Commercial kitchens rinse dishes with a sprayer that hangs on a riser pipe above a mixing faucet. Staff also fill pots and sinks there, and the sprayer is slow and tiring for that. They need an add-on faucet with a swivelling gooseneck, fitted between the mixing faucet and the riser. The sprayer must keep its water whatever the new valve does. One wet hand should open the valve in one short movement, and both valve and spout should stay where they are left.

The unit screws into a 3/8 NPT female port below. It takes the 3/8 NPT male end of the riser (17 mm outside) above, on the same axis, and its threads carry it. It is on show, splashed with detergent and knocked by pots.

We make commercial brassware. We have a foundry, machining, presses, tube and sheet work, plastics and rubber moulding, joining, polishing and plating. Suppliers offer forgings, stainless castings, ceramics, springs, seals, valve parts and fasteners.

| Need | Target or limit |
|---|---|
| Volume | 8,000 a year |
| Factory cost | 45 US dollars at most |
| Passage to sprayer | at least 10 mm across at every valve setting |
| Spout axis to outlet | 180 to 230 mm |
| Outlet above lower port | at least 210 mm |
| Top above lower port | at most 420 mm |
| Handle's reach from riser axis, any setting | at most 120 mm |
| Spout swing with riser fitted | at least 240° |
| Mass | at most 1.0 kg |
| Pressure | 8.6 bar working, 34.5 bar proof |
| Water | 4 to 60 °C |
| Outlet flow at 4.1 bar | 5.5 to 8.3 L/min |
| Force at handle's end | at most 22 N |
| Abuse | 100 N down on outlet; 100 N at handle's end |
| Lead, wetted surfaces | at most 0.25 % weighted average (NSF/ANSI 372) |

---

**What the loads come to**

1. The worst load is 100 N on the outlet. With a 203 mm reach it puts 20.3 N·m on the swivel. With the spout pointing away from the riser, the arm to the riser axis is 34 + 203 = 237 mm, so the inlet thread sees 23.7 N·m.
2. 100 N at the end of a 58 mm lever gives 5.8 N·m. This must end in metal stops and never in the valve's sealing parts.
3. Proof pressure is 3.45 MPa. On a 22 mm valve bore it pushes the cartridge out with 3.45 × 380 = 1,310 N. On a 19 mm swivel bore it lifts the spout with 3.45 × 284 = 980 N.

**Keeping the sprayer supplied**

4. A three-way diverter would put a moving part in the sprayer's path. I use a plain vertical column instead, with the valve on a side branch. The narrowest place is the inlet nipple's 10.8 mm bore, and no valve part enters it.
5. The branch carries the spout on top and the lever at its end, with the spout axis 34 mm from the riser. Putting the 26 mm spout boss between column and valve would move the lever out by 26 mm. Its open tip would then reach about 131 mm from the riser axis, against a limit of 120 mm. So the boss sits above the valve.
6. A spout turning round the column itself would swing freely, but its seals would grow from 19 to 26 mm. Friction torque rises with diameter squared, 1.9 times for each seal. The offset spout swings far enough.

**A quarter turn that throttles**

7. A screw-down valve needs several turns. A ball valve turns 90°, but a half-open ball wears its soft seats, and this valve will often stand half open. Two lapped alumina discs suit both needs. The fixed disc's two ports total about 56 mm². Shut, the moving disc laps their straight edges by 1 mm. Its lapped face has a diamond-like carbon coating, made to run without grease, because plain discs could need up to 30 N at the lever once dry, 8 N over the limit.
8. The discs sit in a cartridge that is replaced from the front. A silicone seal, 3.8 mm free and 3 mm fitted, closes the joint to the body and presses the discs together.
9. The stem's two lugs turn the moving disc and meet shoulders in the housing after 90°. Two 3 mm pins pass the torque to notches in the body, at about 5,800 / (2 × 12.2) = 240 N each. An acetal washer takes the stem's thrust.
10. Stem and housing are turned and milled from low-lead silicon brass C69300. The stem's weakest section in torsion is the 8 mm O-ring groove: 16 × 5,800 / (π × 8³) = 58 MPa.
11. The lever is hot-chamber die-cast zinc, with cast splines drafted 0.5° and a 6 mm paddle. About 12 mm from the axis the paddle sees 100 × 46 = 4,600 N·mm on roughly 81 mm³, or 57 MPa.

**A body with rooms inside**

12. The body fills a block of about 69 × 34 × 78 mm. Cut from solid that is 1.5 kg of brass, more than the whole faucet may weigh, and the cost aim rules out the chips. I cast it in a metal die round a sand core, in low-lead silicon brass C87850. Walls are 3.5 mm round the column's 19 mm room and about 3 mm at the thinnest side of the valve chamber.
13. Both pipe ports are taper-bored and chased. The body's thinnest pressurised wall is at the thread relief below the spout: 1.75 mm round a 19 mm bore, so 3.45 × 19 / 3.5 = 19 MPa. The nipple is stainless steel with a 3.2 mm wall, and its thread root sees 23,700 / 240 = 99 MPa under the outlet load. Half-hard brass with a 2.3 mm wall would see 23,700 / 164 = 145 MPa, which it holds once but perhaps not repeatedly.

**A spout that turns under load**

14. The spigot turns on two acetal rings, centred 17.6 mm apart. Each takes 20,300 / 17.6 = 1,150 N, which is 15 to 20 MPa. The spigot's metal stays clear of the bore that the O-rings use, by 0.2 mm when centred.
15. The upper ring is slit, so it springs into the spigot's groove after the nut is on. The nut then keeps it shut and traps its flange. Lift is limited to 0.3 mm.
16. The gooseneck is 11/16 in red brass tube, C23000 half-hard, with a 0.8 mm wall and one 101.5 mm bend radius. At the spigot the stress is 20,300 / 167 = 122 MPa. Brazing would anneal the tube, and soft red brass yields at about 70 to 120 MPa, so both ends are soldered with tin-silver. A 1.6 mm wall would add about 150 g and break the mass limit.

**Where cost decides**

17. The two nuts lie outside the seals, so they are free-cutting C360. Wetted pieces turned from brass bar are C69300. The slit rings are injection moulded.
18. The aerator insert, with its regulator and screen, is a bought junior unit rated 7 L/min. Screw, pins, clip, O-rings and aerator washer are standard. The discs are bought as a lapped pair, to our sizes.

**Making**

- Body: cast, turned, notches milled, polished, chromed.
- Nipple: cut from schedule 80 stainless pipe, threaded, polished.
- Spigot, outlet adapter, nuts, aerator shell: turned; flats milled on the nuts.
- Gooseneck: bent with a spare tail, cut back, tip reamed.
- Seat seal: compression moulded. Thrust washer: turned from rod.

**Assembly**

1. Solder spigot and adapter to the gooseneck; polish and plate.
2. Slip the swivel nut over the spigot. Add split ring, O-rings and wear ring, greased.
3. Press the pins into the housing. Put washer and O-rings on the stem, push it in from the inlet end and clip it.
4. Load moving disc, fixed disc and seat seal, with silicone grease on the lapped faces; fit the housing O-ring.
5. Slide the cartridge into the body and tighten the bonnet nut. Fit lever and screw.
6. Push in the spout and tighten its nut. Screw on the loaded aerator.
7. Fit the nipple with sealant, two turns past hand-tight, and leak test.

**Check against the brief**

| Target | Verdict |
|---|---|
| Volume | met: casting, moulding and bar work suit 8,000 a year |
| Cost | not costed; cast body, moulded rings, C360 nuts and bought aerator serve it; to be priced against 45 US dollars before release |
| Ports | met: 3/8 NPT, on one axis |
| Passage | met: 10.8 mm |
| Reach | met: 203 mm |
| Outlet height | met: about 240 mm with the nipple tightened |
| Top | met: about 372 mm |
| Handle's reach | met: about 108 mm, lever open |
| Swing | met: about 299°; the riser blocks asin(17.3 / 34) = 31° each side |
| Mass | estimated 0.90 kg; to be weighed |
| Pressure | met by calculation; highest hoop stress in body, nipple and spout is where the reamed tip runs into the bend and leaves 0.61 mm of wall, 3.45 × 8 / 0.61 = 45 MPa, where even soft red brass bears 70; the spout's lift presses the split ring with 980 / 50 = 20 MPa, and acetal bears over 30 at 60 °C; proof test to follow |
| Water | met: brass, stainless steel, alumina, acetal, silicone and EPDM all suit 60 °C |
| Flow | to be tested; 7 L/min is the insert's rating |
| Handle force | missed dry: up to 30 N with plain discs, and the coating's gain is unproven; greased, estimated 13 to 16 N at 8.6 bar, to be tested |
| Abuse | met for single loads: nipple 99 MPa against a yield of about 205, gooseneck 122 against about 270, solder 20,300 / (π × 7.8² × 16) = 7 against a strength of about 20, lever paddle 57 against a yield of about 200; repeated loads and the lever's cast splines to be tested |
| Lead | met: wetted grades hold under 0.1 % |
| Staying where left | met: the lever's weight gives at most 0.7 × 58 = 41 N·mm, against about 13 × 58 = 750 N·mm of greased friction; the spout's weight can't turn it about a plumb axis |
| Detergent, knocks | not shown; the chrome needs a detergent soak, spout and lever a knock test |

**Weak spots**

- Plain discs could need up to 30 N at the lever once dry. The coating must take off at least 30 − 22 = 8 N, and until that is proven the valve depends on its grease. The lever must stay within 22 N in a test with the discs dry.
- Fatigue in the nipple's thread root and in the solder seam is unproven. A break would spray hot water, so the nipple must pass a repeated-load test together with the seam.
- Ring clearance lets the outlet rock about 2 mm either way. Closer rings should be tried at the first moulding.
- The cartridge is our own, and the body's notches and several set-ups add machining. A bought cartridge might cost less, so both must be priced.
- The lever's cast spline teeth are small and thin, so first castings must show that they fill and carry 5.8 N·m, and the low-lead grades need a casting and cutting trial.

design.py (build123d, millimetres) builds the pieces and their assembly, and ends with product, the parts list, where each made piece names the folder of its shop programs. Its other words: bodies: what moves as one, the first standing still; joins: how the copies of a body hold; joints: a tree, each at 0 in the pose drawn; holds_by: the pair that keeps a setting, or hand, or load; flexible: thin and springy; stops: copies that meet at the end of a range; order: each copy with the way it comes from, and how far; show: about six seconds of the product at work; stands: false if it is held, hung or bolted down; mounted: what a wall, door or bench holds; part_of: the larger machine; yearly: how many are made in a year; spec: the ratings, loads, sizes and flows of such a product.

FILE: design.py
"""Add-on faucet for a pre-rinse unit: quarter-turn ceramic valve and swivel gooseneck."""
from math import acos, cos, degrees, hypot, pi, radians, sin, sqrt, tan

from build123d import *


INCH = 25.4
PLAY, EDGE, LEAD = 0.08, 0.3, 0.8  # running fit, edge break, lead-in chamfer
FINE, RELIEF_W, RELIEF = 1, 2, 1.5  # pitch of both nuts; a thread relief's width and loss of diameter
CORD, GLAND_W, GLAND = 1.8, 2.4, 3  # O-ring cord; its groove's width and diameter under the bore

# Nipple and pipe ports: 3/8-18 NPT (ASME B1.20.1)
NPT_TIP, NPT_MOUTH = 16.5, 16.95  # major diameter at the nipple's tip and at a port's gauge plane
NPT_PITCH, NPT_TAPER, NPT_DEPTH, NPT_ROOT, NPT_TURNS = INCH / 18, 1 / 16, 1, 0.12, 8
PIPE_D, NIPPLE_WALL, NIPPLE_L = 17.2, 3.2, 2.5 * INCH  # schedule 80 pipe
NIPPLE_IN = 7.5  # drawn hand-tight; a wrench takes it two turns further
NIPPLE_BORE, NPT_L = PIPE_D - 2 * NIPPLE_WALL, NPT_TURNS * NPT_PITCH
PORT_D, PORT_SINK, PORT_EDGE, PORT_CHAMFER = 19, 3, 0.5, 1.7

# Body, about the crossing of riser axis (z) and valve axis (x)
COLUMN_D, COLUMN_DROP, FOOT_R, THROAT_R = 26, 43, 3, 12
DECK_Z, DECK_R = 16, 1
DECK_CROWN = 200  # the deck is slightly crowned to leave the die
BRANCH = [(0, 12.5, 18.5, 50), (12, 14, 18.5, 38), (23, 16, 18, 27),  # oval sections: x, half width, depth, height
          (34, 17, 17.5, 22), (42, 16.5, 16.5, 18), (50, 15.5, 15.5, 15.5)]
SPOUT_X, BRANCH_END = 34, 48
BOSS_D, BOSS_Z, BOSS_R = 26, 22, 1.5
SWIVEL_THREAD, BOSS_TOP, SOCKET_D, SOCKET_Z = 24, 35, 19, 16
BONNET_THREAD, MOUTH_X, VALVE_BORE, SEAT_X = 28, 56, 22, 19
CHAMBER_D, CHAMBER_X, RISER_D, RISER_Z, CORE_R = 26, (23, 43), 19, (-30, 2), 2  # cored rooms
CROSSWAY, CROSS_DROP, WATERWAY = 10, 7, 13  # passages to the seat and to the spout
NOTCH_W, NOTCH_L = 3.2, 4  # for the locating pins
VALVE_Z = NIPPLE_L - NIPPLE_IN + COLUMN_DROP

# Cartridge, along z from the body's seat
STEM_D, TRAVEL = 11, 90  # shut with the lever upright, it opens anticlockwise
SEAL_H, SEAL_FREE, SEAL_D, SEAL_BORE, SEAL_R = 3, 3.8, 20.5, 14.5, 0.6  # it sticks in the housing and presses the discs together
CUP_D, NOSE_Z, CUP_Z = 20.2, 0.15, SEAL_H + 0.1  # the housing's nose backs the seal all round, outside the keys' grooves
DISC_BORE, DISC_D, FIXED_T, MOVING_T, CORNER_R = 18, 17.8, 2.5, 4, 0.8
PORTS_D, SECTOR_LAP, SECTOR_R = 13.5, 0.5, 2.5
TAB_D, TAB_AT, TAB_GROOVE, TAB_Z = 2.8, 8.5, 3, 6  # keys of the fixed disc
FACE_Z = SEAL_H + FIXED_T
BACK_Z = FACE_Z + MOVING_T
LUG_W, LUG_SPAN, LUG_GAP, LUG_H, LUG_R, LUG_ROOM = 7, 17.2, 11, 2, 1.6, 0.2
WINDOW_AT, WINDOW_H, WINDOW_Z = 7, 4, FACE_Z + 1.5  # below the windows the unbroken bore guides the moving disc
STOP_Z, HEAD_Z, POCKET_Z = 10, 15, 15.4
THRUST_Z, THRUST_BORE, FLANGE_D, THRUST_HOLE, THRUST_T = 18.5, 14, 13.8, 11.1, 1
COLLAR_D, COLLAR_T, COLLAR_Z, NECK_D, HOUSING_TOP = 25.5, 2, MOUTH_X - SEAT_X, 18, 44
PINS, PIN_D, PIN_HOLE, PIN_L, PIN_Z = 2, 3, 2.97, 5, COLLAR_Z - 2.2  # they pass the stops' torque to the body
PIN_TOP, PIN_ROOM = 13, 0.9  # pressed in to this radius against a stop, with room below for the reamer's lead
HOUSING_GLAND, STEM_GLANDS = 27, (22, 28)
CLIP_GROOVE, CLIP_D, CLIP_T, CLIP_Z = 9, 18.5, 1.1, HOUSING_TOP + 0.3  # DIN 6799
SPLINES, MODULE, FLANK, SPLINE_L, RUNOUT_D, RUNOUT_L = 20, 0.5, radians(20), 7, 8.5, 5
SCREW_D, SCREW_L, SCREW_HEAD, SCREW_DRILL, SCREW_TAPPED, SCREW_DRILLED = 4, 10, 3.1, 3.3, 9, 11.5

# Bonnet nut, along z from its open end; it clamps the cartridge's collar before it meets the body
BONNET_X, BONNET_L = BRANCH_END + 0.3, 22
HEX_AF, HEX_D, HEX_FACE, HEX_L, HEX_BEVEL = 32, 36, 31.5, 11, 1.5
NOSE_D, NOSE_FLARE, NOSE_R, BONNET_HOLE = 27, 3, 3, 11.5
BONNET_SEAT, BONNET_ROOM, BONNET_WALL = MOUTH_X + COLLAR_T - BONNET_X, 21, 3

# Lever, along x from the hub's back, the paddle along y
LEVER_X, LEVER_L, HUB_D, HUB_END_D, HUB_L, HUB_R, BLEND_R = 74, 58, 17.5, 21, 18, 2.5, 2
PADDLE_T, PADDLE_ROOT, PADDLE_W, PADDLE_R, PADDLE_TIP_R, ROOT_Y = 6, 12.5, 29, 2.5, 11.5, 2
TAIL_L, TAIL_X, TAIL_ROOT, TAIL_W, TAIL_R = 18, 8, 15, 10, 3
LIP_W, LIP_R, DISH_DEPTH, DISH_SLOPE = 5.5, 18, 0.6, 1.2  # each face sinks toward the tip and leaves a lip there
HUB_SOCKET, HUB_WEB, HUB_HOLE, HUB_RECESS = 11.8, 2.7, 4.5, 12
HUB_MOUTH, HUB_THROAT, FUNNEL_L, SPLINE_DRAFT = 12, 11.6, 3.3, 0.5  # a funnel leads the stem into the cast splines
STEM_END = LEVER_X + HUB_SOCKET - SEAT_X

# Swivel nut, along z from the boss's shoulder, and the spigot that it keeps in
NUT_D, NUT_H, NUT_AF, NUT_HOLE, SKIRT_D, SKIRT_H = 28.5, 18, 27, 20.6, 26.5, 7
RING_H, RING_GAP = BOSS_Z + NUT_H - BOSS_TOP, 1.2  # the split ring lines the nut's hole, which keeps it shut
RING_D, RING_T, WEAR_H = 22.4, 1.5, 4  # its flange under the nut's lip; the wear ring at the spigot's foot
RING_BORE, RING_PLAY, RING_FLOAT = 16.8, 0.2, 0.15  # both spring onto the spigot and run on their outsides
NUT_LIP = BOSS_TOP + RING_T + RING_FLOAT - BOSS_Z
SPIGOT_D = SOCKET_D - 2 * RING_PLAY  # the two rings carry it clear of the sealing bore
SPIGOT_Z, SPIGOT_L, WEAR_Z, SPIGOT_GLANDS, STUB_L, SOLDER_GAP = SOCKET_Z + 0.5, 25, 2, (8, 12.4), 16, 0.2

# Gooseneck
TUBE_D, REACH, RISE, TIP_L, SWING = 11 / 16 * INCH, 203, 134, 4, -23
TUBE_WALL = 0.8
TIP_BORE, TIP_BORE_L, TIP_STUB_L = 16, 9, 8  # the tip is reamed round and straight for the adapter's stub
TUBE_BORE, TUBE_Z = TUBE_D - 2 * TUBE_WALL, SPIGOT_Z + SPIGOT_L

# Aerator, along z from the outlet: junior size, 3/4-27 UNS female (ASME A112.18.1)
SHELL_D, SHELL_END_D, SHELL_H, FLARE_H = 22, 21, 14.5, 2.5
AERATOR_THREAD, AERATOR_PITCH, SHELL_BORE, SHELL_STEP, SHELL_SEAT = 3 / 4 * INCH, INCH / 27, 16.5, 4.8, 18.1
INSERT_D, INSERT_RIM, INSERT_SKIRT, INSERT_WALL, INSERT_Z, CAP_D, CAP_H = 17.8, 2.4, 15.5, 0.8, 0.2, 11.5, 2.5
ORIFICE, JETS, JET_D, JET_CIRCLE, AIR_SLOTS, AIR_SLOT_W, AIR_SLOT_H = 2.6, 16, 1.2, 8, 4, 4, 0.8
MESHES, MESH_T, MESH_STEP, MESH_TURN, SCREEN_RIM = 3, 0.25, 0.75, 20, 0.5
SCREEN_D, SCREEN_H, SCREEN_Z = INSERT_SKIRT - 2 * INSERT_WALL, (MESHES - 1) * MESH_STEP + MESH_T, INSERT_Z + INSERT_WALL
MESH_D, MESH_PITCH, MESH_RINGS, MESH_R = 0.6, 0.9, 7, 6
WASHER_T, WASHER_FITTED = 2, 1.6
WASHER_Z = SHELL_STEP + INSERT_RIM
ADAPTER_Z, FLARE_Z = WASHER_Z + WASHER_FITTED, SHELL_H + 0.3
TUBE_SEAT = FLARE_Z + FLARE_H


def rod(d, z0, z1, mode=Mode.ADD):
    with Locations((0, 0, (z0 + z1) / 2)):
        Cylinder(d / 2, abs(z1 - z0), mode=mode)


def bore(d, z0, z1):
    rod(d, z0, z1, Mode.SUBTRACT)


def turned(outside, inside=None):
    """A revolve about z between two rising profiles of (diameter, z) or (diameter, z, corner radius)."""
    corners = outside + (inside or [(0, outside[0][1]), (0, outside[-1][1])])[::-1]
    with BuildPart() as piece:
        with BuildSketch(Plane.XZ) as section:
            Polygon([(d / 2, z) for d, z, *_ in corners], align=None)
            for d, z, radius in (corner for corner in corners if len(corner) == 3):
                fillet(section.vertices().sort_by_distance((d / 2, z))[0], radius)
        revolve(axis=Axis.Z)
    return piece.part


def groove(d, z, width):
    add(turned([(2 * d, z), (2 * d, z + width)], [(d, z), (d, z + width)]), mode=Mode.SUBTRACT)


def body_form():
    """The outside of the casting, before its ends are cut."""
    with BuildPart() as form:
        for x, half, below, above in BRANCH:
            with BuildSketch(Plane.YZ.offset(x)):
                with BuildLine():
                    Spline([(half * sin(a), (above if cos(a) > 0 else below) * cos(a)) for a in (k * pi / 8 for k in range(16))], periodic=True)
                make_face()
        loft()
        rod(COLUMN_D, -COLUMN_DROP, BRANCH[0][-1] + 2 * THROAT_R)
        fillet(form.edges(Select.NEW), THROAT_R)
        with Locations((0, 0, DECK_Z - DECK_CROWN)):
            Cylinder(DECK_CROWN, DECK_CROWN, rotation=(0, 90, 0), mode=Mode.INTERSECT)
        fillet(form.faces().sort_by(Axis.Z)[-1].edges(), DECK_R)
        with Locations((SPOUT_X, 0)):
            rod(BOSS_D, 0, BOSS_Z)
        fillet(form.edges(Select.NEW), BOSS_R)
    return form.part


def waterways():
    """The rooms that the sand core leaves."""
    with BuildPart() as rooms:
        for plane, d, ends in ((Plane.XY, RISER_D, RISER_Z), (Plane.YZ, CHAMBER_D, CHAMBER_X)):
            add(plane * turned([(d, end, CORE_R) for end in ends]))
        with Locations(Plane((0, 0, -CROSS_DROP), z_dir=(SEAT_X, 0, CROSS_DROP))):
            rod(CROSSWAY, 0, SPOUT_X)
        with Locations((SPOUT_X, 0)):
            rod(WATERWAY, 0, BOSS_TOP)
    return rooms.part


def threaded_end(d, shoulder, tip):
    return [(d, shoulder), (d, tip - LEAD), (d - 2 * LEAD, tip)]


def seal_bore(d, floor, mouth):
    return [(d, floor), (d, mouth - 1.5), (d + 1, mouth)]


def pipe_thread(mouth, end):
    return [(NPT_MOUTH, mouth), (NPT_MOUTH - NPT_TAPER * abs(end - mouth), end)]


SWIVEL_END, SOCKET = threaded_end(SWIVEL_THREAD, BOSS_Z, BOSS_TOP), seal_bore(SOCKET_D, SOCKET_Z, BOSS_TOP)
BONNET_END = threaded_end(BONNET_THREAD, BRANCH_END, MOUTH_X)
VALVE_ROOM = seal_bore(VALVE_BORE, SEAT_X, MOUTH_X - NOTCH_L) + [(VALVE_BORE + 1, MOUTH_X)]  # the O-ring passes clear of the notches
RISER_THREAD, INLET_THREAD = pipe_thread(DECK_Z - PORT_SINK, RISER_Z[1] - CORE_R), pipe_thread(PORT_CHAMFER - COLUMN_DROP, RISER_Z[0] + CORE_R)
RISER_PORT = [(PORT_D + 4 * PORT_EDGE, DECK_Z + PORT_EDGE), (PORT_D, DECK_Z - PORT_EDGE), (PORT_D, DECK_Z - PORT_SINK), *RISER_THREAD]
INLET_PORT = [(PORT_D, -COLUMN_DROP), *INLET_THREAD]


def make_body():
    with BuildPart() as body:
        add(body_form())
        split(bisect_by=Plane.YZ.offset(BRANCH_END), keep=Keep.BOTTOM)
        fillet(body.faces().sort_by(Axis.Z)[0].edges(), FOOT_R)
        for place, end, room in ((Pos(SPOUT_X, 0), SWIVEL_END, SOCKET), (Plane.YZ, BONNET_END, VALVE_ROOM)):
            thread, shoulder = end[0]
            with Locations(place):
                add(turned(end))
                groove(thread - RELIEF, shoulder, RELIEF_W)
                add(turned(room), mode=Mode.SUBTRACT)
        add([waterways(), turned(RISER_PORT[::-1]), turned(INLET_PORT)], mode=Mode.SUBTRACT)
        with Locations((MOUTH_X, 0)):
            Box(2 * NOTCH_L, 2 * BONNET_THREAD, NOTCH_W, mode=Mode.SUBTRACT)
    return body.part


NIPPLE_END = [(NPT_TIP - 2 * NPT_DEPTH, 0), (NPT_TIP, NPT_DEPTH), (PIPE_D, (PIPE_D - NPT_TIP) / NPT_TAPER)]


def make_nipple():
    reach = NPT_DEPTH + 0.05
    with BuildPart() as nipple:
        add(turned(NIPPLE_END + [(d, NIPPLE_L - z) for d, z in NIPPLE_END[::-1]]))
        bore(NIPPLE_BORE, 0, NIPPLE_L)
        for z in (k * NPT_PITCH for k in range(-1, NPT_TURNS)):  # the exposed inlet thread, turn by turn along its taper
            root = (NPT_TIP + NPT_TAPER * z) / 2 - NPT_DEPTH
            with BuildLine():
                Helix(NPT_PITCH, NPT_PITCH, root, (0, 0, z), cone_angle=degrees(NPT_TAPER / 2))
            with BuildSketch(Plane.XZ), Locations((root, z)):
                Trapezoid(NPT_ROOT + 2 * reach * tan(pi / 6), reach, 60, rotation=90, align=(Align.CENTER, Align.MAX))
            sweep(is_frenet=True, mode=Mode.SUBTRACT)
    return nipple.part


HOUSING_D = VALVE_BORE - PLAY
HOUSING_OUT = [(HOUSING_D - 2 * EDGE, NOSE_Z), (HOUSING_D, NOSE_Z + EDGE), (HOUSING_D, COLLAR_Z), (COLLAR_D, COLLAR_Z), (COLLAR_D, COLLAR_Z + COLLAR_T),
               (NECK_D, COLLAR_Z + COLLAR_T), (NECK_D, HOUSING_TOP - EDGE), (NECK_D - 2 * EDGE, HOUSING_TOP)]
HOUSING_IN = [(CUP_D + EDGE, NOSE_Z), (CUP_D, NOSE_Z + EDGE), (CUP_D, CUP_Z), (DISC_BORE, CUP_Z), (DISC_BORE, STOP_Z),
              (THRUST_BORE, STOP_Z), (THRUST_BORE, THRUST_Z), (STEM_D + 1, THRUST_Z), (STEM_D, THRUST_Z + 1.5), (STEM_D, HOUSING_TOP)]
PIN_PLACES = [place * Pos(Z=PIN_Z) * Rot(Y=90) for place in PolarLocations(PIN_TOP - PIN_L, PINS)]


def stop_pocket():
    """The room that the stem's lugs sweep in a quarter turn, between two shoulders."""
    with BuildSketch() as pocket:
        Circle(DISC_BORE / 2)
        with PolarLocations(0, 2), Locations((LUG_W / 2, LUG_W / 2)):
            Rectangle(DISC_BORE, DISC_BORE, align=Align.MIN, mode=Mode.SUBTRACT)
        fillet(pocket.vertices().filter_by(lambda v: abs(min(abs(v.X), abs(v.Y)) - LUG_W / 2) < 0.01), LUG_R)
    return pocket.sketch


def make_housing():
    with BuildPart() as housing:
        add(turned(HOUSING_OUT, HOUSING_IN))
        groove(VALVE_BORE - GLAND, HOUSING_GLAND, GLAND_W)
        with PolarLocations(TAB_AT, 2):
            bore(TAB_GROOVE, 0, TAB_Z)
        with Locations((0, 0, WINDOW_Z)), PolarLocations(WINDOW_AT, 2, 90):
            Box(VALVE_BORE, VALVE_BORE, WINDOW_H, align=(Align.MIN, Align.CENTER, Align.MIN), mode=Mode.SUBTRACT)
        extrude(stop_pocket(), POCKET_Z, mode=Mode.SUBTRACT)
        with Locations(PIN_PLACES):
            bore(PIN_HOLE, -PIN_ROOM, PIN_L)
    return housing.part


def splines(backlash=0.0, clearance=0.0):
    """Corners of the involute teeth at root, pitch circle and tip."""
    pitch_r, flank = SPLINES * MODULE / 2, []
    for r in (pitch_r - 1.25 * MODULE + clearance, pitch_r, pitch_r + MODULE + clearance):
        roll = acos(min(1, pitch_r * cos(FLANK) / r))
        flank.append((r, pi / 2 / SPLINES - backlash / 2 / pitch_r + tan(FLANK) - FLANK - tan(roll) + roll))
    tooth = [(r, -a) for r, a in flank] + flank[::-1]
    return [(r * cos(a + 2 * pi * k / SPLINES), r * sin(a + 2 * pi * k / SPLINES)) for k in range(SPLINES) for r, a in tooth]


SHAFT_D, LUG_Z, FLANGE_Z = STEM_D - PLAY, BACK_Z - LUG_H, THRUST_Z - THRUST_T
STEM_OUT = [(DISC_D, LUG_Z), (DISC_D, HEAD_Z), (FLANGE_D, HEAD_Z), (FLANGE_D, FLANGE_Z),
            (SHAFT_D, FLANGE_Z), (SHAFT_D, STEM_END - LEAD), (SHAFT_D - 2 * LEAD, STEM_END)]
STEM_GROOVES = [*[(STEM_D - GLAND, z, GLAND_W) for z in STEM_GLANDS], (CLIP_GROOVE, CLIP_Z, CLIP_T + 0.05),
                (RUNOUT_D, STEM_END - SPLINE_L - RUNOUT_L, RUNOUT_L)]


def lug_outline():
    with BuildSketch() as outline:
        RectangleRounded(LUG_W, LUG_SPAN, LUG_R)
    return outline.sketch


def make_stem():
    teeth = Polygon(splines(backlash=PLAY), align=None)
    with BuildPart() as stem:
        add(turned(STEM_OUT))
        for sizes in STEM_GROOVES:
            groove(*sizes)
        for outline, z0, z1 in ((lug_outline(), LUG_Z, POCKET_Z), (teeth, STEM_END - SPLINE_L, STEM_END)):
            with BuildSketch(Plane.XY.offset(z0)):
                Circle(DISC_D)
                add(outline, mode=Mode.SUBTRACT)
            extrude(amount=z1 - z0, mode=Mode.SUBTRACT)
        Box(DISC_D, LUG_GAP, 2 * BACK_Z, mode=Mode.SUBTRACT)
        bore(SCREW_D, STEM_END - SCREW_TAPPED, STEM_END)
        bore(SCREW_DRILL, STEM_END - SCREW_DRILLED, STEM_END)
    return stem.part


def sectors():
    """Two opposite quarters, drawn back so that the discs overlap when shut."""
    with BuildSketch() as pair:
        with PolarLocations(SECTOR_LAP * sqrt(2) + DISC_D / sqrt(2), 2):
            RectangleRounded(DISC_D, DISC_D, SECTOR_R, rotation=45)
    return pair.sketch


def make_fixed_disc():
    with BuildSketch() as ports:
        add(sectors(), rotation=90)
        Circle(PORTS_D / 2, mode=Mode.INTERSECT)
    with BuildPart() as disc:
        with BuildSketch():
            Circle(DISC_D / 2)
            with PolarLocations(TAB_AT, 2):
                Circle(TAB_D / 2)
            add(ports.sketch, mode=Mode.SUBTRACT)
        extrude(amount=FIXED_T)
    return disc.part


def make_moving_disc():
    with BuildPart() as disc:
        rod(DISC_D, 0, MOVING_T)
        extrude(sectors(), MOVING_T, mode=Mode.SUBTRACT)
        with Locations((0, 0, MOVING_T)), PolarLocations(DISC_D / 2, 2, 90):
            Box(DISC_D - LUG_GAP + 2 * LUG_ROOM, LUG_W + LUG_ROOM, 2 * (LUG_H + LUG_ROOM), mode=Mode.SUBTRACT)
        fillet(disc.edges().filter_by(Axis.Z).group_by(lambda edge: round(hypot(edge.center().X, edge.center().Y), 2))[-1], CORNER_R)
    return disc.part


def flat_ring(d, hole, height, round_edges=0):
    with BuildPart() as ring:
        rod(d, 0, height)
        bore(hole, 0, height)
        if round_edges:
            fillet(ring.edges().filter_by(GeomType.CIRCLE), round_edges)
    return ring.part


def make_seat_seal():
    return flat_ring(SEAL_D, SEAL_BORE, SEAL_FREE, SEAL_R)


def make_thrust_washer():
    return flat_ring(FLANGE_D, THRUST_HOLE, THRUST_T)


BONNET_OUT = [(HEX_FACE, 0), (HEX_D, HEX_BEVEL), (HEX_D, HEX_L - HEX_BEVEL), (HEX_FACE, HEX_L),
              (NOSE_D, HEX_L + NOSE_FLARE, NOSE_R), (NOSE_D, BONNET_L, NOSE_R)]
BONNET_IN = [(BONNET_THREAD + 2 * EDGE, 0), (BONNET_THREAD, EDGE), (BONNET_THREAD, BONNET_SEAT), (BONNET_ROOM, BONNET_SEAT),
             (BONNET_ROOM, BONNET_L - BONNET_WALL), (BONNET_HOLE, BONNET_L - BONNET_WALL), (BONNET_HOLE, BONNET_L)]


def make_bonnet_nut():
    with BuildPart() as nut:
        add(turned(BONNET_OUT, BONNET_IN))
        with BuildSketch():
            RegularPolygon(HEX_AF / 2, 6, major_radius=False)
        extrude(amount=BONNET_L, mode=Mode.INTERSECT)
    return nut.part


SCREW_SEAT = [(HUB_HOLE, HUB_SOCKET), (HUB_HOLE + 0.3, HUB_SOCKET + HUB_WEB),  # drafted for its slide
              (HUB_RECESS - 0.5, HUB_SOCKET + HUB_WEB, 0.5), (HUB_RECESS, HUB_L)]
FUNNEL = [(HUB_MOUTH, 0), (HUB_THROAT, FUNNEL_L), (RUNOUT_D, HUB_SOCKET - SPLINE_L)]

def make_lever():
    mid = HUB_L / 2
    with BuildPart() as lever:
        with BuildSketch() as paddle:
            Polygon((mid - PADDLE_ROOT / 2, ROOT_Y), (mid + PADDLE_ROOT / 2, ROOT_Y),
                    (mid + PADDLE_W / 2, LEVER_L), (mid - PADDLE_W / 2, LEVER_L), align=None)
            fillet(paddle.vertices().group_by(Axis.Y)[-1], PADDLE_TIP_R)
            Polygon((TAIL_X + TAIL_ROOT / 2, -ROOT_Y), (TAIL_X - TAIL_ROOT / 2, -ROOT_Y),
                    (TAIL_X - TAIL_W / 2, -TAIL_L), (TAIL_X + TAIL_W / 2, -TAIL_L), align=None)
            fillet(paddle.vertices().group_by(Axis.Y)[0], TAIL_R)
        extrude(amount=PADDLE_T / 2, both=True)
        fillet(lever.faces().filter_by(Plane.XY).edges(), PADDLE_R)
        dish = Pos(Y=-LIP_R) * turned([(2 * LIP_R, 0), (2 * LIP_R + 3 * PADDLE_T, PADDLE_T)])
        for side in (0, 180):
            add(Pos(mid, LEVER_L - LIP_W) * Rot(Y=side) * Pos(Z=PADDLE_T / 2 - DISH_DEPTH) * Rot(X=-DISH_SLOPE) * dish, mode=Mode.SUBTRACT)
        add(Plane.YZ * turned([(HUB_D, 0, HUB_R), (HUB_END_D, HUB_L, HUB_R)]))
        fillet(lever.edges(Select.NEW), BLEND_R)
        add([Plane.YZ * turned(hole) for hole in (FUNNEL, SCREW_SEAT)], mode=Mode.SUBTRACT)
        for x in (0, HUB_SOCKET):
            ease = (HUB_SOCKET - x) * tan(radians(SPLINE_DRAFT))
            with BuildSketch(Plane.YZ.offset(x)):
                Polygon(splines(-2 * ease / cos(FLANK), PLAY + ease), align=None)
        loft(ruled=True, mode=Mode.SUBTRACT)
    return lever.part


NUT_OUT = [(SKIRT_D - 2 * EDGE, 0), (SKIRT_D, EDGE), (SKIRT_D, SKIRT_H), (NUT_D, SKIRT_H + 1), (NUT_D, NUT_H - LEAD), (NUT_D - 2 * LEAD, NUT_H)]
NUT_IN = [(SWIVEL_THREAD, 0), (SWIVEL_THREAD, NUT_LIP), (NUT_HOLE, NUT_LIP), (NUT_HOLE, NUT_H)]


def make_swivel_nut():
    with BuildPart() as nut:
        add(turned(NUT_OUT, NUT_IN))
        Box(2 * NUT_D, NUT_AF, 2 * NUT_H, mode=Mode.INTERSECT)
    return nut.part


STUB_D, STUB_TOP = TUBE_BORE - SOLDER_GAP, SPIGOT_L + STUB_L
SPIGOT_OUT = [(RING_BORE - EDGE, 0), (SPIGOT_D, WEAR_Z - 0.5), (SPIGOT_D, SPIGOT_L - 1), (TUBE_D, SPIGOT_L),
              (STUB_D, SPIGOT_L), (STUB_D, STUB_TOP - EDGE), (STUB_D - 2 * EDGE, STUB_TOP)]
SPIGOT_GROOVES = [(RING_BORE, WEAR_Z, WEAR_H + RING_FLOAT), *[(SOCKET_D - GLAND, z, GLAND_W) for z in SPIGOT_GLANDS],
                  (RING_BORE, BOSS_TOP - SPIGOT_Z - RING_FLOAT, RING_H + RING_FLOAT)]


def make_spigot():
    with BuildPart() as spigot:
        add(turned(SPIGOT_OUT))
        bore(WATERWAY, 0, STUB_TOP)
        for sizes in SPIGOT_GROOVES:
            groove(*sizes)
    return spigot.part


def slit_ring(outside):
    with BuildPart() as ring:
        add(turned(outside))
        bore(RING_BORE, 0, RING_H)
        with Locations((0, -RING_D / 2)):
            Box(RING_GAP, RING_D, RING_D, mode=Mode.SUBTRACT)
    return ring.part


def make_split_ring():
    sleeve = NUT_HOLE - RING_PLAY
    return slit_ring([(RING_D, 0), (RING_D, RING_T), (sleeve, RING_T), (sleeve, RING_H - 0.5), (sleeve - 2 * EDGE, RING_H)])


def make_wear_ring():
    return slit_ring([(SOCKET_D - RING_PLAY, z) for z in (0, WEAR_H)])


def make_gooseneck():
    with BuildPart() as tube:
        with BuildLine(Plane.XZ):
            Line((0, 0), (0, RISE))
            CenterArc((REACH / 2, RISE), REACH / 2, 180, -180)
            Line((REACH, RISE), (REACH, RISE - TIP_L))
        with BuildSketch():
            Circle(TUBE_D / 2)
            Circle(TUBE_BORE / 2, mode=Mode.SUBTRACT)
        sweep()
        with Locations((REACH, 0, RISE - TIP_L)):
            bore(TIP_BORE, 0, TIP_BORE_L)
    return tube.part


TIP_STUB_D, ADAPTER_TOP = TIP_BORE - SOLDER_GAP, TUBE_SEAT + TIP_STUB_L
ADAPTER_OUT = [(AERATOR_THREAD - 2 * LEAD, ADAPTER_Z), (AERATOR_THREAD, ADAPTER_Z + LEAD), (AERATOR_THREAD, FLARE_Z), (SHELL_D, FLARE_Z), (SHELL_D, FLARE_Z + EDGE),
               (TUBE_D, TUBE_SEAT), (TIP_STUB_D, TUBE_SEAT), (TIP_STUB_D, ADAPTER_TOP - EDGE), (TIP_STUB_D - 2 * EDGE, ADAPTER_TOP)]
ADAPTER_RELIEF = (AERATOR_THREAD - RELIEF, FLARE_Z - 1.5, 1.5)


def make_adapter():
    with BuildPart() as adapter:
        add(turned(ADAPTER_OUT))
        bore(WATERWAY, 0, ADAPTER_TOP)
        groove(*ADAPTER_RELIEF)
    return adapter.part


SHELL_OUT = [(SHELL_END_D - 2 * EDGE, 0), (SHELL_END_D, EDGE), (SHELL_D, SHELL_H)]
SHELL_IN = [(SHELL_BORE, 0), (SHELL_BORE, SHELL_STEP), (SHELL_SEAT, SHELL_STEP), (SHELL_SEAT, WASHER_Z), (AERATOR_THREAD, WASHER_Z), (AERATOR_THREAD, SHELL_H)]


def make_aerator_shell():
    return turned(SHELL_OUT, SHELL_IN)


def make_aerator_insert():
    """The regulator's jet breaks on a plate, leaves by a ring of holes, draws air and falls through the screen, which lies on a lip."""
    outside = [(INSERT_SKIRT, INSERT_Z), (INSERT_SKIRT, SHELL_STEP), (INSERT_D, SHELL_STEP), (INSERT_D, WASHER_Z), (CAP_D, WASHER_Z), (CAP_D, WASHER_Z + CAP_H, 1)]
    with BuildPart() as insert:
        add(turned(outside))
        bore(ORIFICE, WASHER_Z, WASHER_Z + CAP_H)
        bore(CAP_D - 2 * INSERT_WALL, SHELL_STEP + INSERT_RIM / 2, WASHER_Z + CAP_H / 2)
        bore(SCREEN_D - 2 * SCREEN_RIM, 0, SHELL_STEP)
        bore(SCREEN_D, SCREEN_Z, SCREEN_Z + SCREEN_H)
        with PolarLocations(JET_CIRCLE / 2, JETS):
            bore(JET_D, 0, WASHER_Z)
        with Locations((0, 0, SHELL_STEP - AIR_SLOT_H / 2)), PolarLocations(INSERT_SKIRT / 2, AIR_SLOTS):
            Box(4 * INSERT_WALL, AIR_SLOT_W, AIR_SLOT_H, mode=Mode.SUBTRACT)
    return insert.part


ROWS = range(-MESH_RINGS, MESH_RINGS + 1)
MESH = [(MESH_PITCH * (i + j / 2), MESH_PITCH * j * sqrt(3) / 2) for i in ROWS for j in ROWS if MESH_PITCH * sqrt(i * i + i * j + j * j) < MESH_R]


def make_aerator_screen():
    """Three meshes in one rim, turned against each other."""
    with BuildPart() as mesh:
        rod(SCREEN_D - SCREEN_RIM, 0, MESH_T)
        with Locations(MESH):
            Hole(MESH_D / 2)
    with BuildPart() as screen:
        add(flat_ring(SCREEN_D, SCREEN_D - 2 * SCREEN_RIM, SCREEN_H))
        add([Pos(Z=k * MESH_STEP) * Rot(Z=k * MESH_TURN) * mesh.part for k in range(MESHES)])
    return screen.part


def make_aerator_washer():
    return flat_ring(INSERT_D, WATERWAY, WASHER_T)


def make_o_ring(sealed_bore):  # like the flat seals, it is drawn unsqueezed
    with BuildPart() as ring:
        Torus((sealed_bore - GLAND + CORD) / 2, CORD / 2)
    return ring.part


def make_pin():
    return turned([(PIN_D - 2 * EDGE, 0), (PIN_D, EDGE), (PIN_D, PIN_L - EDGE), (PIN_D - 2 * EDGE, PIN_L)])


def make_clip():
    with BuildPart() as clip:
        add(flat_ring(CLIP_D, CLIP_GROOVE, CLIP_T))
        with Locations((CLIP_D / 2, 0)):
            Box(CLIP_D, 0.85 * CLIP_GROOVE, CLIP_D, mode=Mode.SUBTRACT)
    return clip.part


def make_screw():
    with BuildPart() as screw:
        rod(2 * SCREW_D, 0, SCREW_HEAD)
        fillet(screw.edges().sort_by(Axis.Z)[-1], SCREW_HEAD / 2)
        rod(SCREW_D, -SCREW_L, 0)
        with Locations((0, 0, SCREW_HEAD)), PolarLocations(0, 2, angular_range=180):
            Box(SCREW_D, SCREW_D / 4, SCREW_HEAD, mode=Mode.SUBTRACT)
    return screw.part


VALVE = Plane.YZ.location * Pos(0, VALVE_Z)
SEAT = VALVE * Pos(Z=SEAT_X)
BOSS = Pos(SPOUT_X, 0, VALVE_Z)
SPOUT = BOSS * Rot(Z=SWING)
OUTLET = SPOUT * Pos(REACH, 0, TUBE_Z + RISE - TIP_L - TUBE_SEAT)

if __name__ == "__main__":
    stem_ring, swivel_ring = make_o_ring(STEM_D), make_o_ring(SOCKET_D)
    assembly = Compound(children=[
        Pos(Z=VALVE_Z) * make_body(),  # Body-1
        Pos() * make_nipple(),  # Nipple-1
        SEAT * make_housing(),  # Cartridge housing-1
        *[SEAT * place * make_pin() for place in PIN_PLACES],  # Locating pin
        SEAT * Pos(Z=HOUSING_GLAND + GLAND_W / 2) * make_o_ring(VALVE_BORE),  # Housing O-ring-1
        SEAT * Pos(Z=(SEAL_H - SEAL_FREE) / 2) * make_seat_seal(),  # Seat seal-1
        SEAT * Pos(Z=SEAL_H) * make_fixed_disc(),  # Fixed disc-1
        SEAT * Pos(Z=FACE_Z) * make_moving_disc(),  # Moving disc-1
        SEAT * make_stem(),  # Stem-1
        SEAT * Pos(Z=FLANGE_Z) * make_thrust_washer(),  # Thrust washer-1
        *[SEAT * Pos(Z=z + GLAND_W / 2) * stem_ring for z in STEM_GLANDS],  # Stem O-ring
        SEAT * Pos(Z=CLIP_Z) * make_clip(),  # Stem clip-1
        VALVE * Pos(Z=BONNET_X) * Rot(Z=30) * make_bonnet_nut(),  # Bonnet nut-1
        Pos(LEVER_X, 0, VALVE_Z) * Rot(X=90) * make_lever(),  # Lever-1
        SEAT * Pos(Z=STEM_END + HUB_WEB) * make_screw(),  # Lever screw-1
        BOSS * Pos(Z=BOSS_Z) * make_swivel_nut(),  # Swivel nut-1
        BOSS * Pos(Z=BOSS_TOP) * make_split_ring(),  # Split ring-1
        SPOUT * Pos(Z=SPIGOT_Z) * make_spigot(),  # Spigot-1
        SPOUT * Pos(Z=SPIGOT_Z + WEAR_Z) * make_wear_ring(),  # Wear ring-1
        *[SPOUT * Pos(Z=SPIGOT_Z + z + GLAND_W / 2) * swivel_ring for z in SPIGOT_GLANDS],  # Swivel O-ring
        SPOUT * Pos(Z=TUBE_Z) * make_gooseneck(),  # Gooseneck-1
        OUTLET * make_adapter(),  # Outlet adapter-1
        OUTLET * Pos(Z=WASHER_Z + (WASHER_FITTED - WASHER_T) / 2) * make_aerator_washer(),  # Aerator washer-1
        OUTLET * make_aerator_insert(),  # Aerator insert-1
        OUTLET * Pos(Z=SCREEN_Z) * make_aerator_screen(),  # Aerator screen-1
        OUTLET * make_aerator_shell(),  # Aerator shell-1
    ])


# All wetted brass is ordered in these grades, which hold under 0.1 % lead (NSF/ANSI 372) and resist dezincification;
LOW_LEAD = {"brass CC754S": "low-lead silicon brass C87850", "brass CW617N": "low-lead silicon brass C69300", "brass C260": "red brass C23000"}


def thread(male, d, pitch, start, end):
    start, end = ([0, 0, p] if isinstance(p, (int, float)) else p for p in (start, end))
    return {"male": male, "d": d, "pitch": pitch, "from": start, "to": end}


def made(folder, material, finish, *threads):
    return {"folder": folder, "material": material, "ordered_as": LOW_LEAD.get(material, material), "finish": finish, "threads": threads}


def put(copy, way, travel):
    return {"put": [copy], "from": way, "travel": travel}


UP, DOWN, OUT, IN, FRONT, REAR = [0, 0, 1], [0, 0, -1], [1, 0, 0], [-1, 0, 0], [0, -1, 0], [0, 1, 0]
INLET, RISER, MOUTH = [0, 0, 2], [0, 0, VALVE_Z + DECK_Z - 3], list((OUTLET * Pos(Z=0.5)).position)
AERATOR = "junior aerator insert, 7 L/min, with strainer, flow regulator, breaker plate and three meshes"
product = {
    "name": "Add-on faucet with swivel gooseneck",
    "yearly": 8000,
    "pieces": {
        "Body": made("body", "brass CC754S", "chrome",  # the taper threads are listed by their gauge plane
                     thread(False, NPT_MOUTH, NPT_PITCH, -COLUMN_DROP, RISER_Z[0]), thread(False, NPT_MOUTH, NPT_PITCH, DECK_Z - PORT_SINK, RISER_Z[1]),
                     thread(True, SWIVEL_THREAD, FINE, [SPOUT_X, 0, BOSS_TOP], [SPOUT_X, 0, BOSS_Z + RELIEF_W]),
                     thread(True, BONNET_THREAD, FINE, [MOUTH_X, 0, 0], [BRANCH_END + RELIEF_W, 0, 0])),
        "Nipple": made("nipple", "stainless steel 304", "stainless steel", thread(True, NPT_MOUTH, NPT_PITCH, NIPPLE_L, NIPPLE_L - NPT_L)),
        "Cartridge housing": made("housing", "brass CW617N", "brass"),
        "Stem": made("stem", "brass CW617N", "chrome"),
        "Seat seal": made("seat_seal", "silicone", "red rubber"),
        "Thrust washer": made("thrust_washer", "acetal (POM)", "white plastic"),
        "Bonnet nut": made("bonnet_nut", "brass C360", "chrome", thread(False, BONNET_THREAD, FINE, 0, BONNET_SEAT - RELIEF_W)),
        "Lever": made("lever", "zinc", "chrome"),
        "Swivel nut": made("swivel_nut", "brass C360", "chrome", thread(False, SWIVEL_THREAD, FINE, 0, NUT_LIP - RELIEF_W)),
        "Split ring": made("split_ring", "acetal (POM)", "black plastic") | {"flexible": True},
        "Wear ring": made("wear_ring", "acetal (POM)", "black plastic") | {"flexible": True},
        "Spigot": made("spigot", "brass CW617N", "chrome"),
        "Gooseneck": made("gooseneck", "brass C260", "chrome"),  # in half-hard temper
        "Outlet adapter": made("adapter", "brass CW617N", "chrome", thread(True, AERATOR_THREAD, AERATOR_PITCH, ADAPTER_Z, ADAPTER_RELIEF[1])),
        "Aerator shell": made("aerator_shell", "brass CW617N", "chrome", thread(False, AERATOR_THREAD, AERATOR_PITCH, SHELL_H, WASHER_Z)),
        "Aerator insert": {"bought": AERATOR, "material": "acetal (POM)", "finish": "white plastic"},
        "Aerator screen": {"bought": AERATOR, "material": "stainless steel 304", "finish": "stainless steel"},
        "Aerator washer": {"bought": "junior aerator washer", "material": "rubber EPDM", "finish": "black rubber"},
        # The discs are ordered as a lapped pair to these sizes, which come from no catalogue
        "Fixed disc": {"bought": "lapped alumina valve disc 18 mm, fixed, two ports, with silicone grease", "material": "alumina ceramic", "finish": "white ceramic", "grams": 2},
        "Moving disc": {"bought": "lapped alumina valve disc 18 mm, quarter-turn bow tie, lapped face coated with diamond-like carbon, with silicone grease", "material": "alumina ceramic", "finish": "white ceramic", "grams": 2},
        "Housing O-ring": {"bought": f"ORING {VALVE_BORE - GLAND}x{CORD}", "material": "rubber EPDM"},
        "Stem O-ring": {"bought": f"ORING {STEM_D - GLAND}x{CORD}", "material": "rubber EPDM"},
        "Swivel O-ring": {"bought": f"ORING {SOCKET_D - GLAND}x{CORD}", "material": "rubber EPDM"},
        "Locating pin": {"bought": f"ISO2338 {PIN_D}x{PIN_L}", "material": "stainless steel 304"},
        "Stem clip": {"bought": f"DIN6799 {CLIP_GROOVE}", "material": "stainless spring steel 301"},
        "Lever screw": {"bought": f"ISO7045 M{SCREW_D}x{SCREW_L} with locking patch", "material": "stainless steel 304", "finish": "stainless steel"},
    },
    "bodies": {
        "body": ["Body-1"],
        "lever": ["Lever-1", "Lever screw-1", "Stem-1", "Stem O-ring-1", "Stem O-ring-2", "Stem clip-1", "Moving disc-1"],
        "spout": ["Gooseneck-1", "Spigot-1", "Swivel O-ring-1", "Swivel O-ring-2", "Split ring-1", "Wear ring-1", "Outlet adapter-1",
                  "Aerator washer-1", "Aerator insert-1", "Aerator screen-1", "Aerator shell-1"],
    },
    "joins": [
        ["Spigot-1", "Gooseneck-1", "solder"], ["Outlet adapter-1", "Gooseneck-1", "solder"],  # tin-silver, which leaves the half-hard tube its temper
        ["Locating pin-1", "Cartridge housing-1", "press"], ["Locating pin-2", "Cartridge housing-1", "press"],
    ],
    "joints": [
        {"name": "valve", "type": "hinge", "on": "body", "moves": "lever", "at": [MOUTH_X, 0, VALVE_Z], "axis": OUT, "range": [0, TRAVEL],
         "holds_by": ["Stem O-ring-1", "Cartridge housing-1"]},  # both O-rings, the discs and the thrust washer rub
        {"name": "swivel", "type": "hinge", "on": "body", "moves": "spout", "at": [SPOUT_X, 0, VALVE_Z + BOSS_Z], "axis": UP,
         "holds_by": ["Swivel O-ring-1", "Body-1"]},  # both O-rings rub; once installed, the riser pipe ends the swing
    ],
    "stops": [{"joint": "valve", "at": angle, "between": ["Stem-1", "Cartridge housing-1"]} for angle in (0, TRAVEL)],
    "order": [  # threaded pieces are screwed home, the swivel nut once the spout is in and the nipple with sealant
        # The discs, the thrust washer, the spout's two rings and all O-rings go in with silicone grease (NSF/ANSI 61)
        {"group": "spout", "steps": [  # the first three are soldered and plated before the rest go on
            {"put": ["Gooseneck-1"]}, put("Spigot-1", DOWN, 15), put("Outlet adapter-1", DOWN, 15), put("Swivel nut-1", DOWN, 35),
            put("Split ring-1", DOWN, 30), put("Swivel O-ring-2", DOWN, 20), put("Swivel O-ring-1", DOWN, 15), put("Wear ring-1", DOWN, 10)]},
        {"group": "stem", "steps": [{"put": ["Stem-1"]}, put("Thrust washer-1", OUT, 55), put("Stem O-ring-1", OUT, 50), put("Stem O-ring-2", OUT, 45)]},
        {"group": "cartridge", "steps": [
            {"put": ["Cartridge housing-1"]}, put("Locating pin-1", REAR, 10), put("Locating pin-2", FRONT, 10), put("@stem", IN, 70),
            put("Stem clip-1", FRONT, 20), put("Moving disc-1", IN, 15), put("Fixed disc-1", IN, 15), put("Seat seal-1", IN, 15), put("Housing O-ring-1", IN, 35)]},
        {"group": "aerator", "steps": [{"put": ["Aerator shell-1"]}, {"put": ["Aerator insert-1", "Aerator screen-1"], "from": UP, "travel": 20}, put("Aerator washer-1", UP, 15)]},
        {"put": ["Body-1"]}, put("@cartridge", OUT, 45), put("Bonnet nut-1", OUT, 40), put("Lever-1", OUT, 15), put("Lever screw-1", OUT, 20),
        put("@spout", UP, 25), put("@aerator", DOWN, 15), put("Nipple-1", DOWN, 15),
    ],
    "show": [{"move": {"swivel": -40}, "seconds": 1.2}, {"move": {"valve": TRAVEL}, "seconds": 1}, {"move": {"swivel": 60}, "seconds": 1.8},
             {"move": {"valve": 0}, "seconds": 1}, {"move": {"swivel": 0}, "seconds": 1}],
    "stands": False, "mounted": ["Nipple-1"], "part_of": "pre-rinse unit",
    "spec": {
        "work": [{"drive": "valve", "by": "finger", "out": "valve", "travel": TRAVEL}],
        "loads": [{"joint": "valve", "newtons": 100}, {"on": "Aerator shell-1", "newtons": 100, "way": DOWN},
                  *[{"in": copy, "bar": 34.5} for copy in ("Body-1", "Nipple-1", "Gooseneck-1")]],
        "mates": [["Nipple-1", "3/8 NPT"], ["Body-1", "3/8 NPT"]],
        "flows": [{"of": "water", "bar": 8.6, "in": INLET, "out": MOUTH, "open": {"valve": TRAVEL}, "shut": {"valve": 0}},
                  {"of": "water", "bar": 8.6, "in": INLET, "out": RISER, "bore": 10}],
    },
}
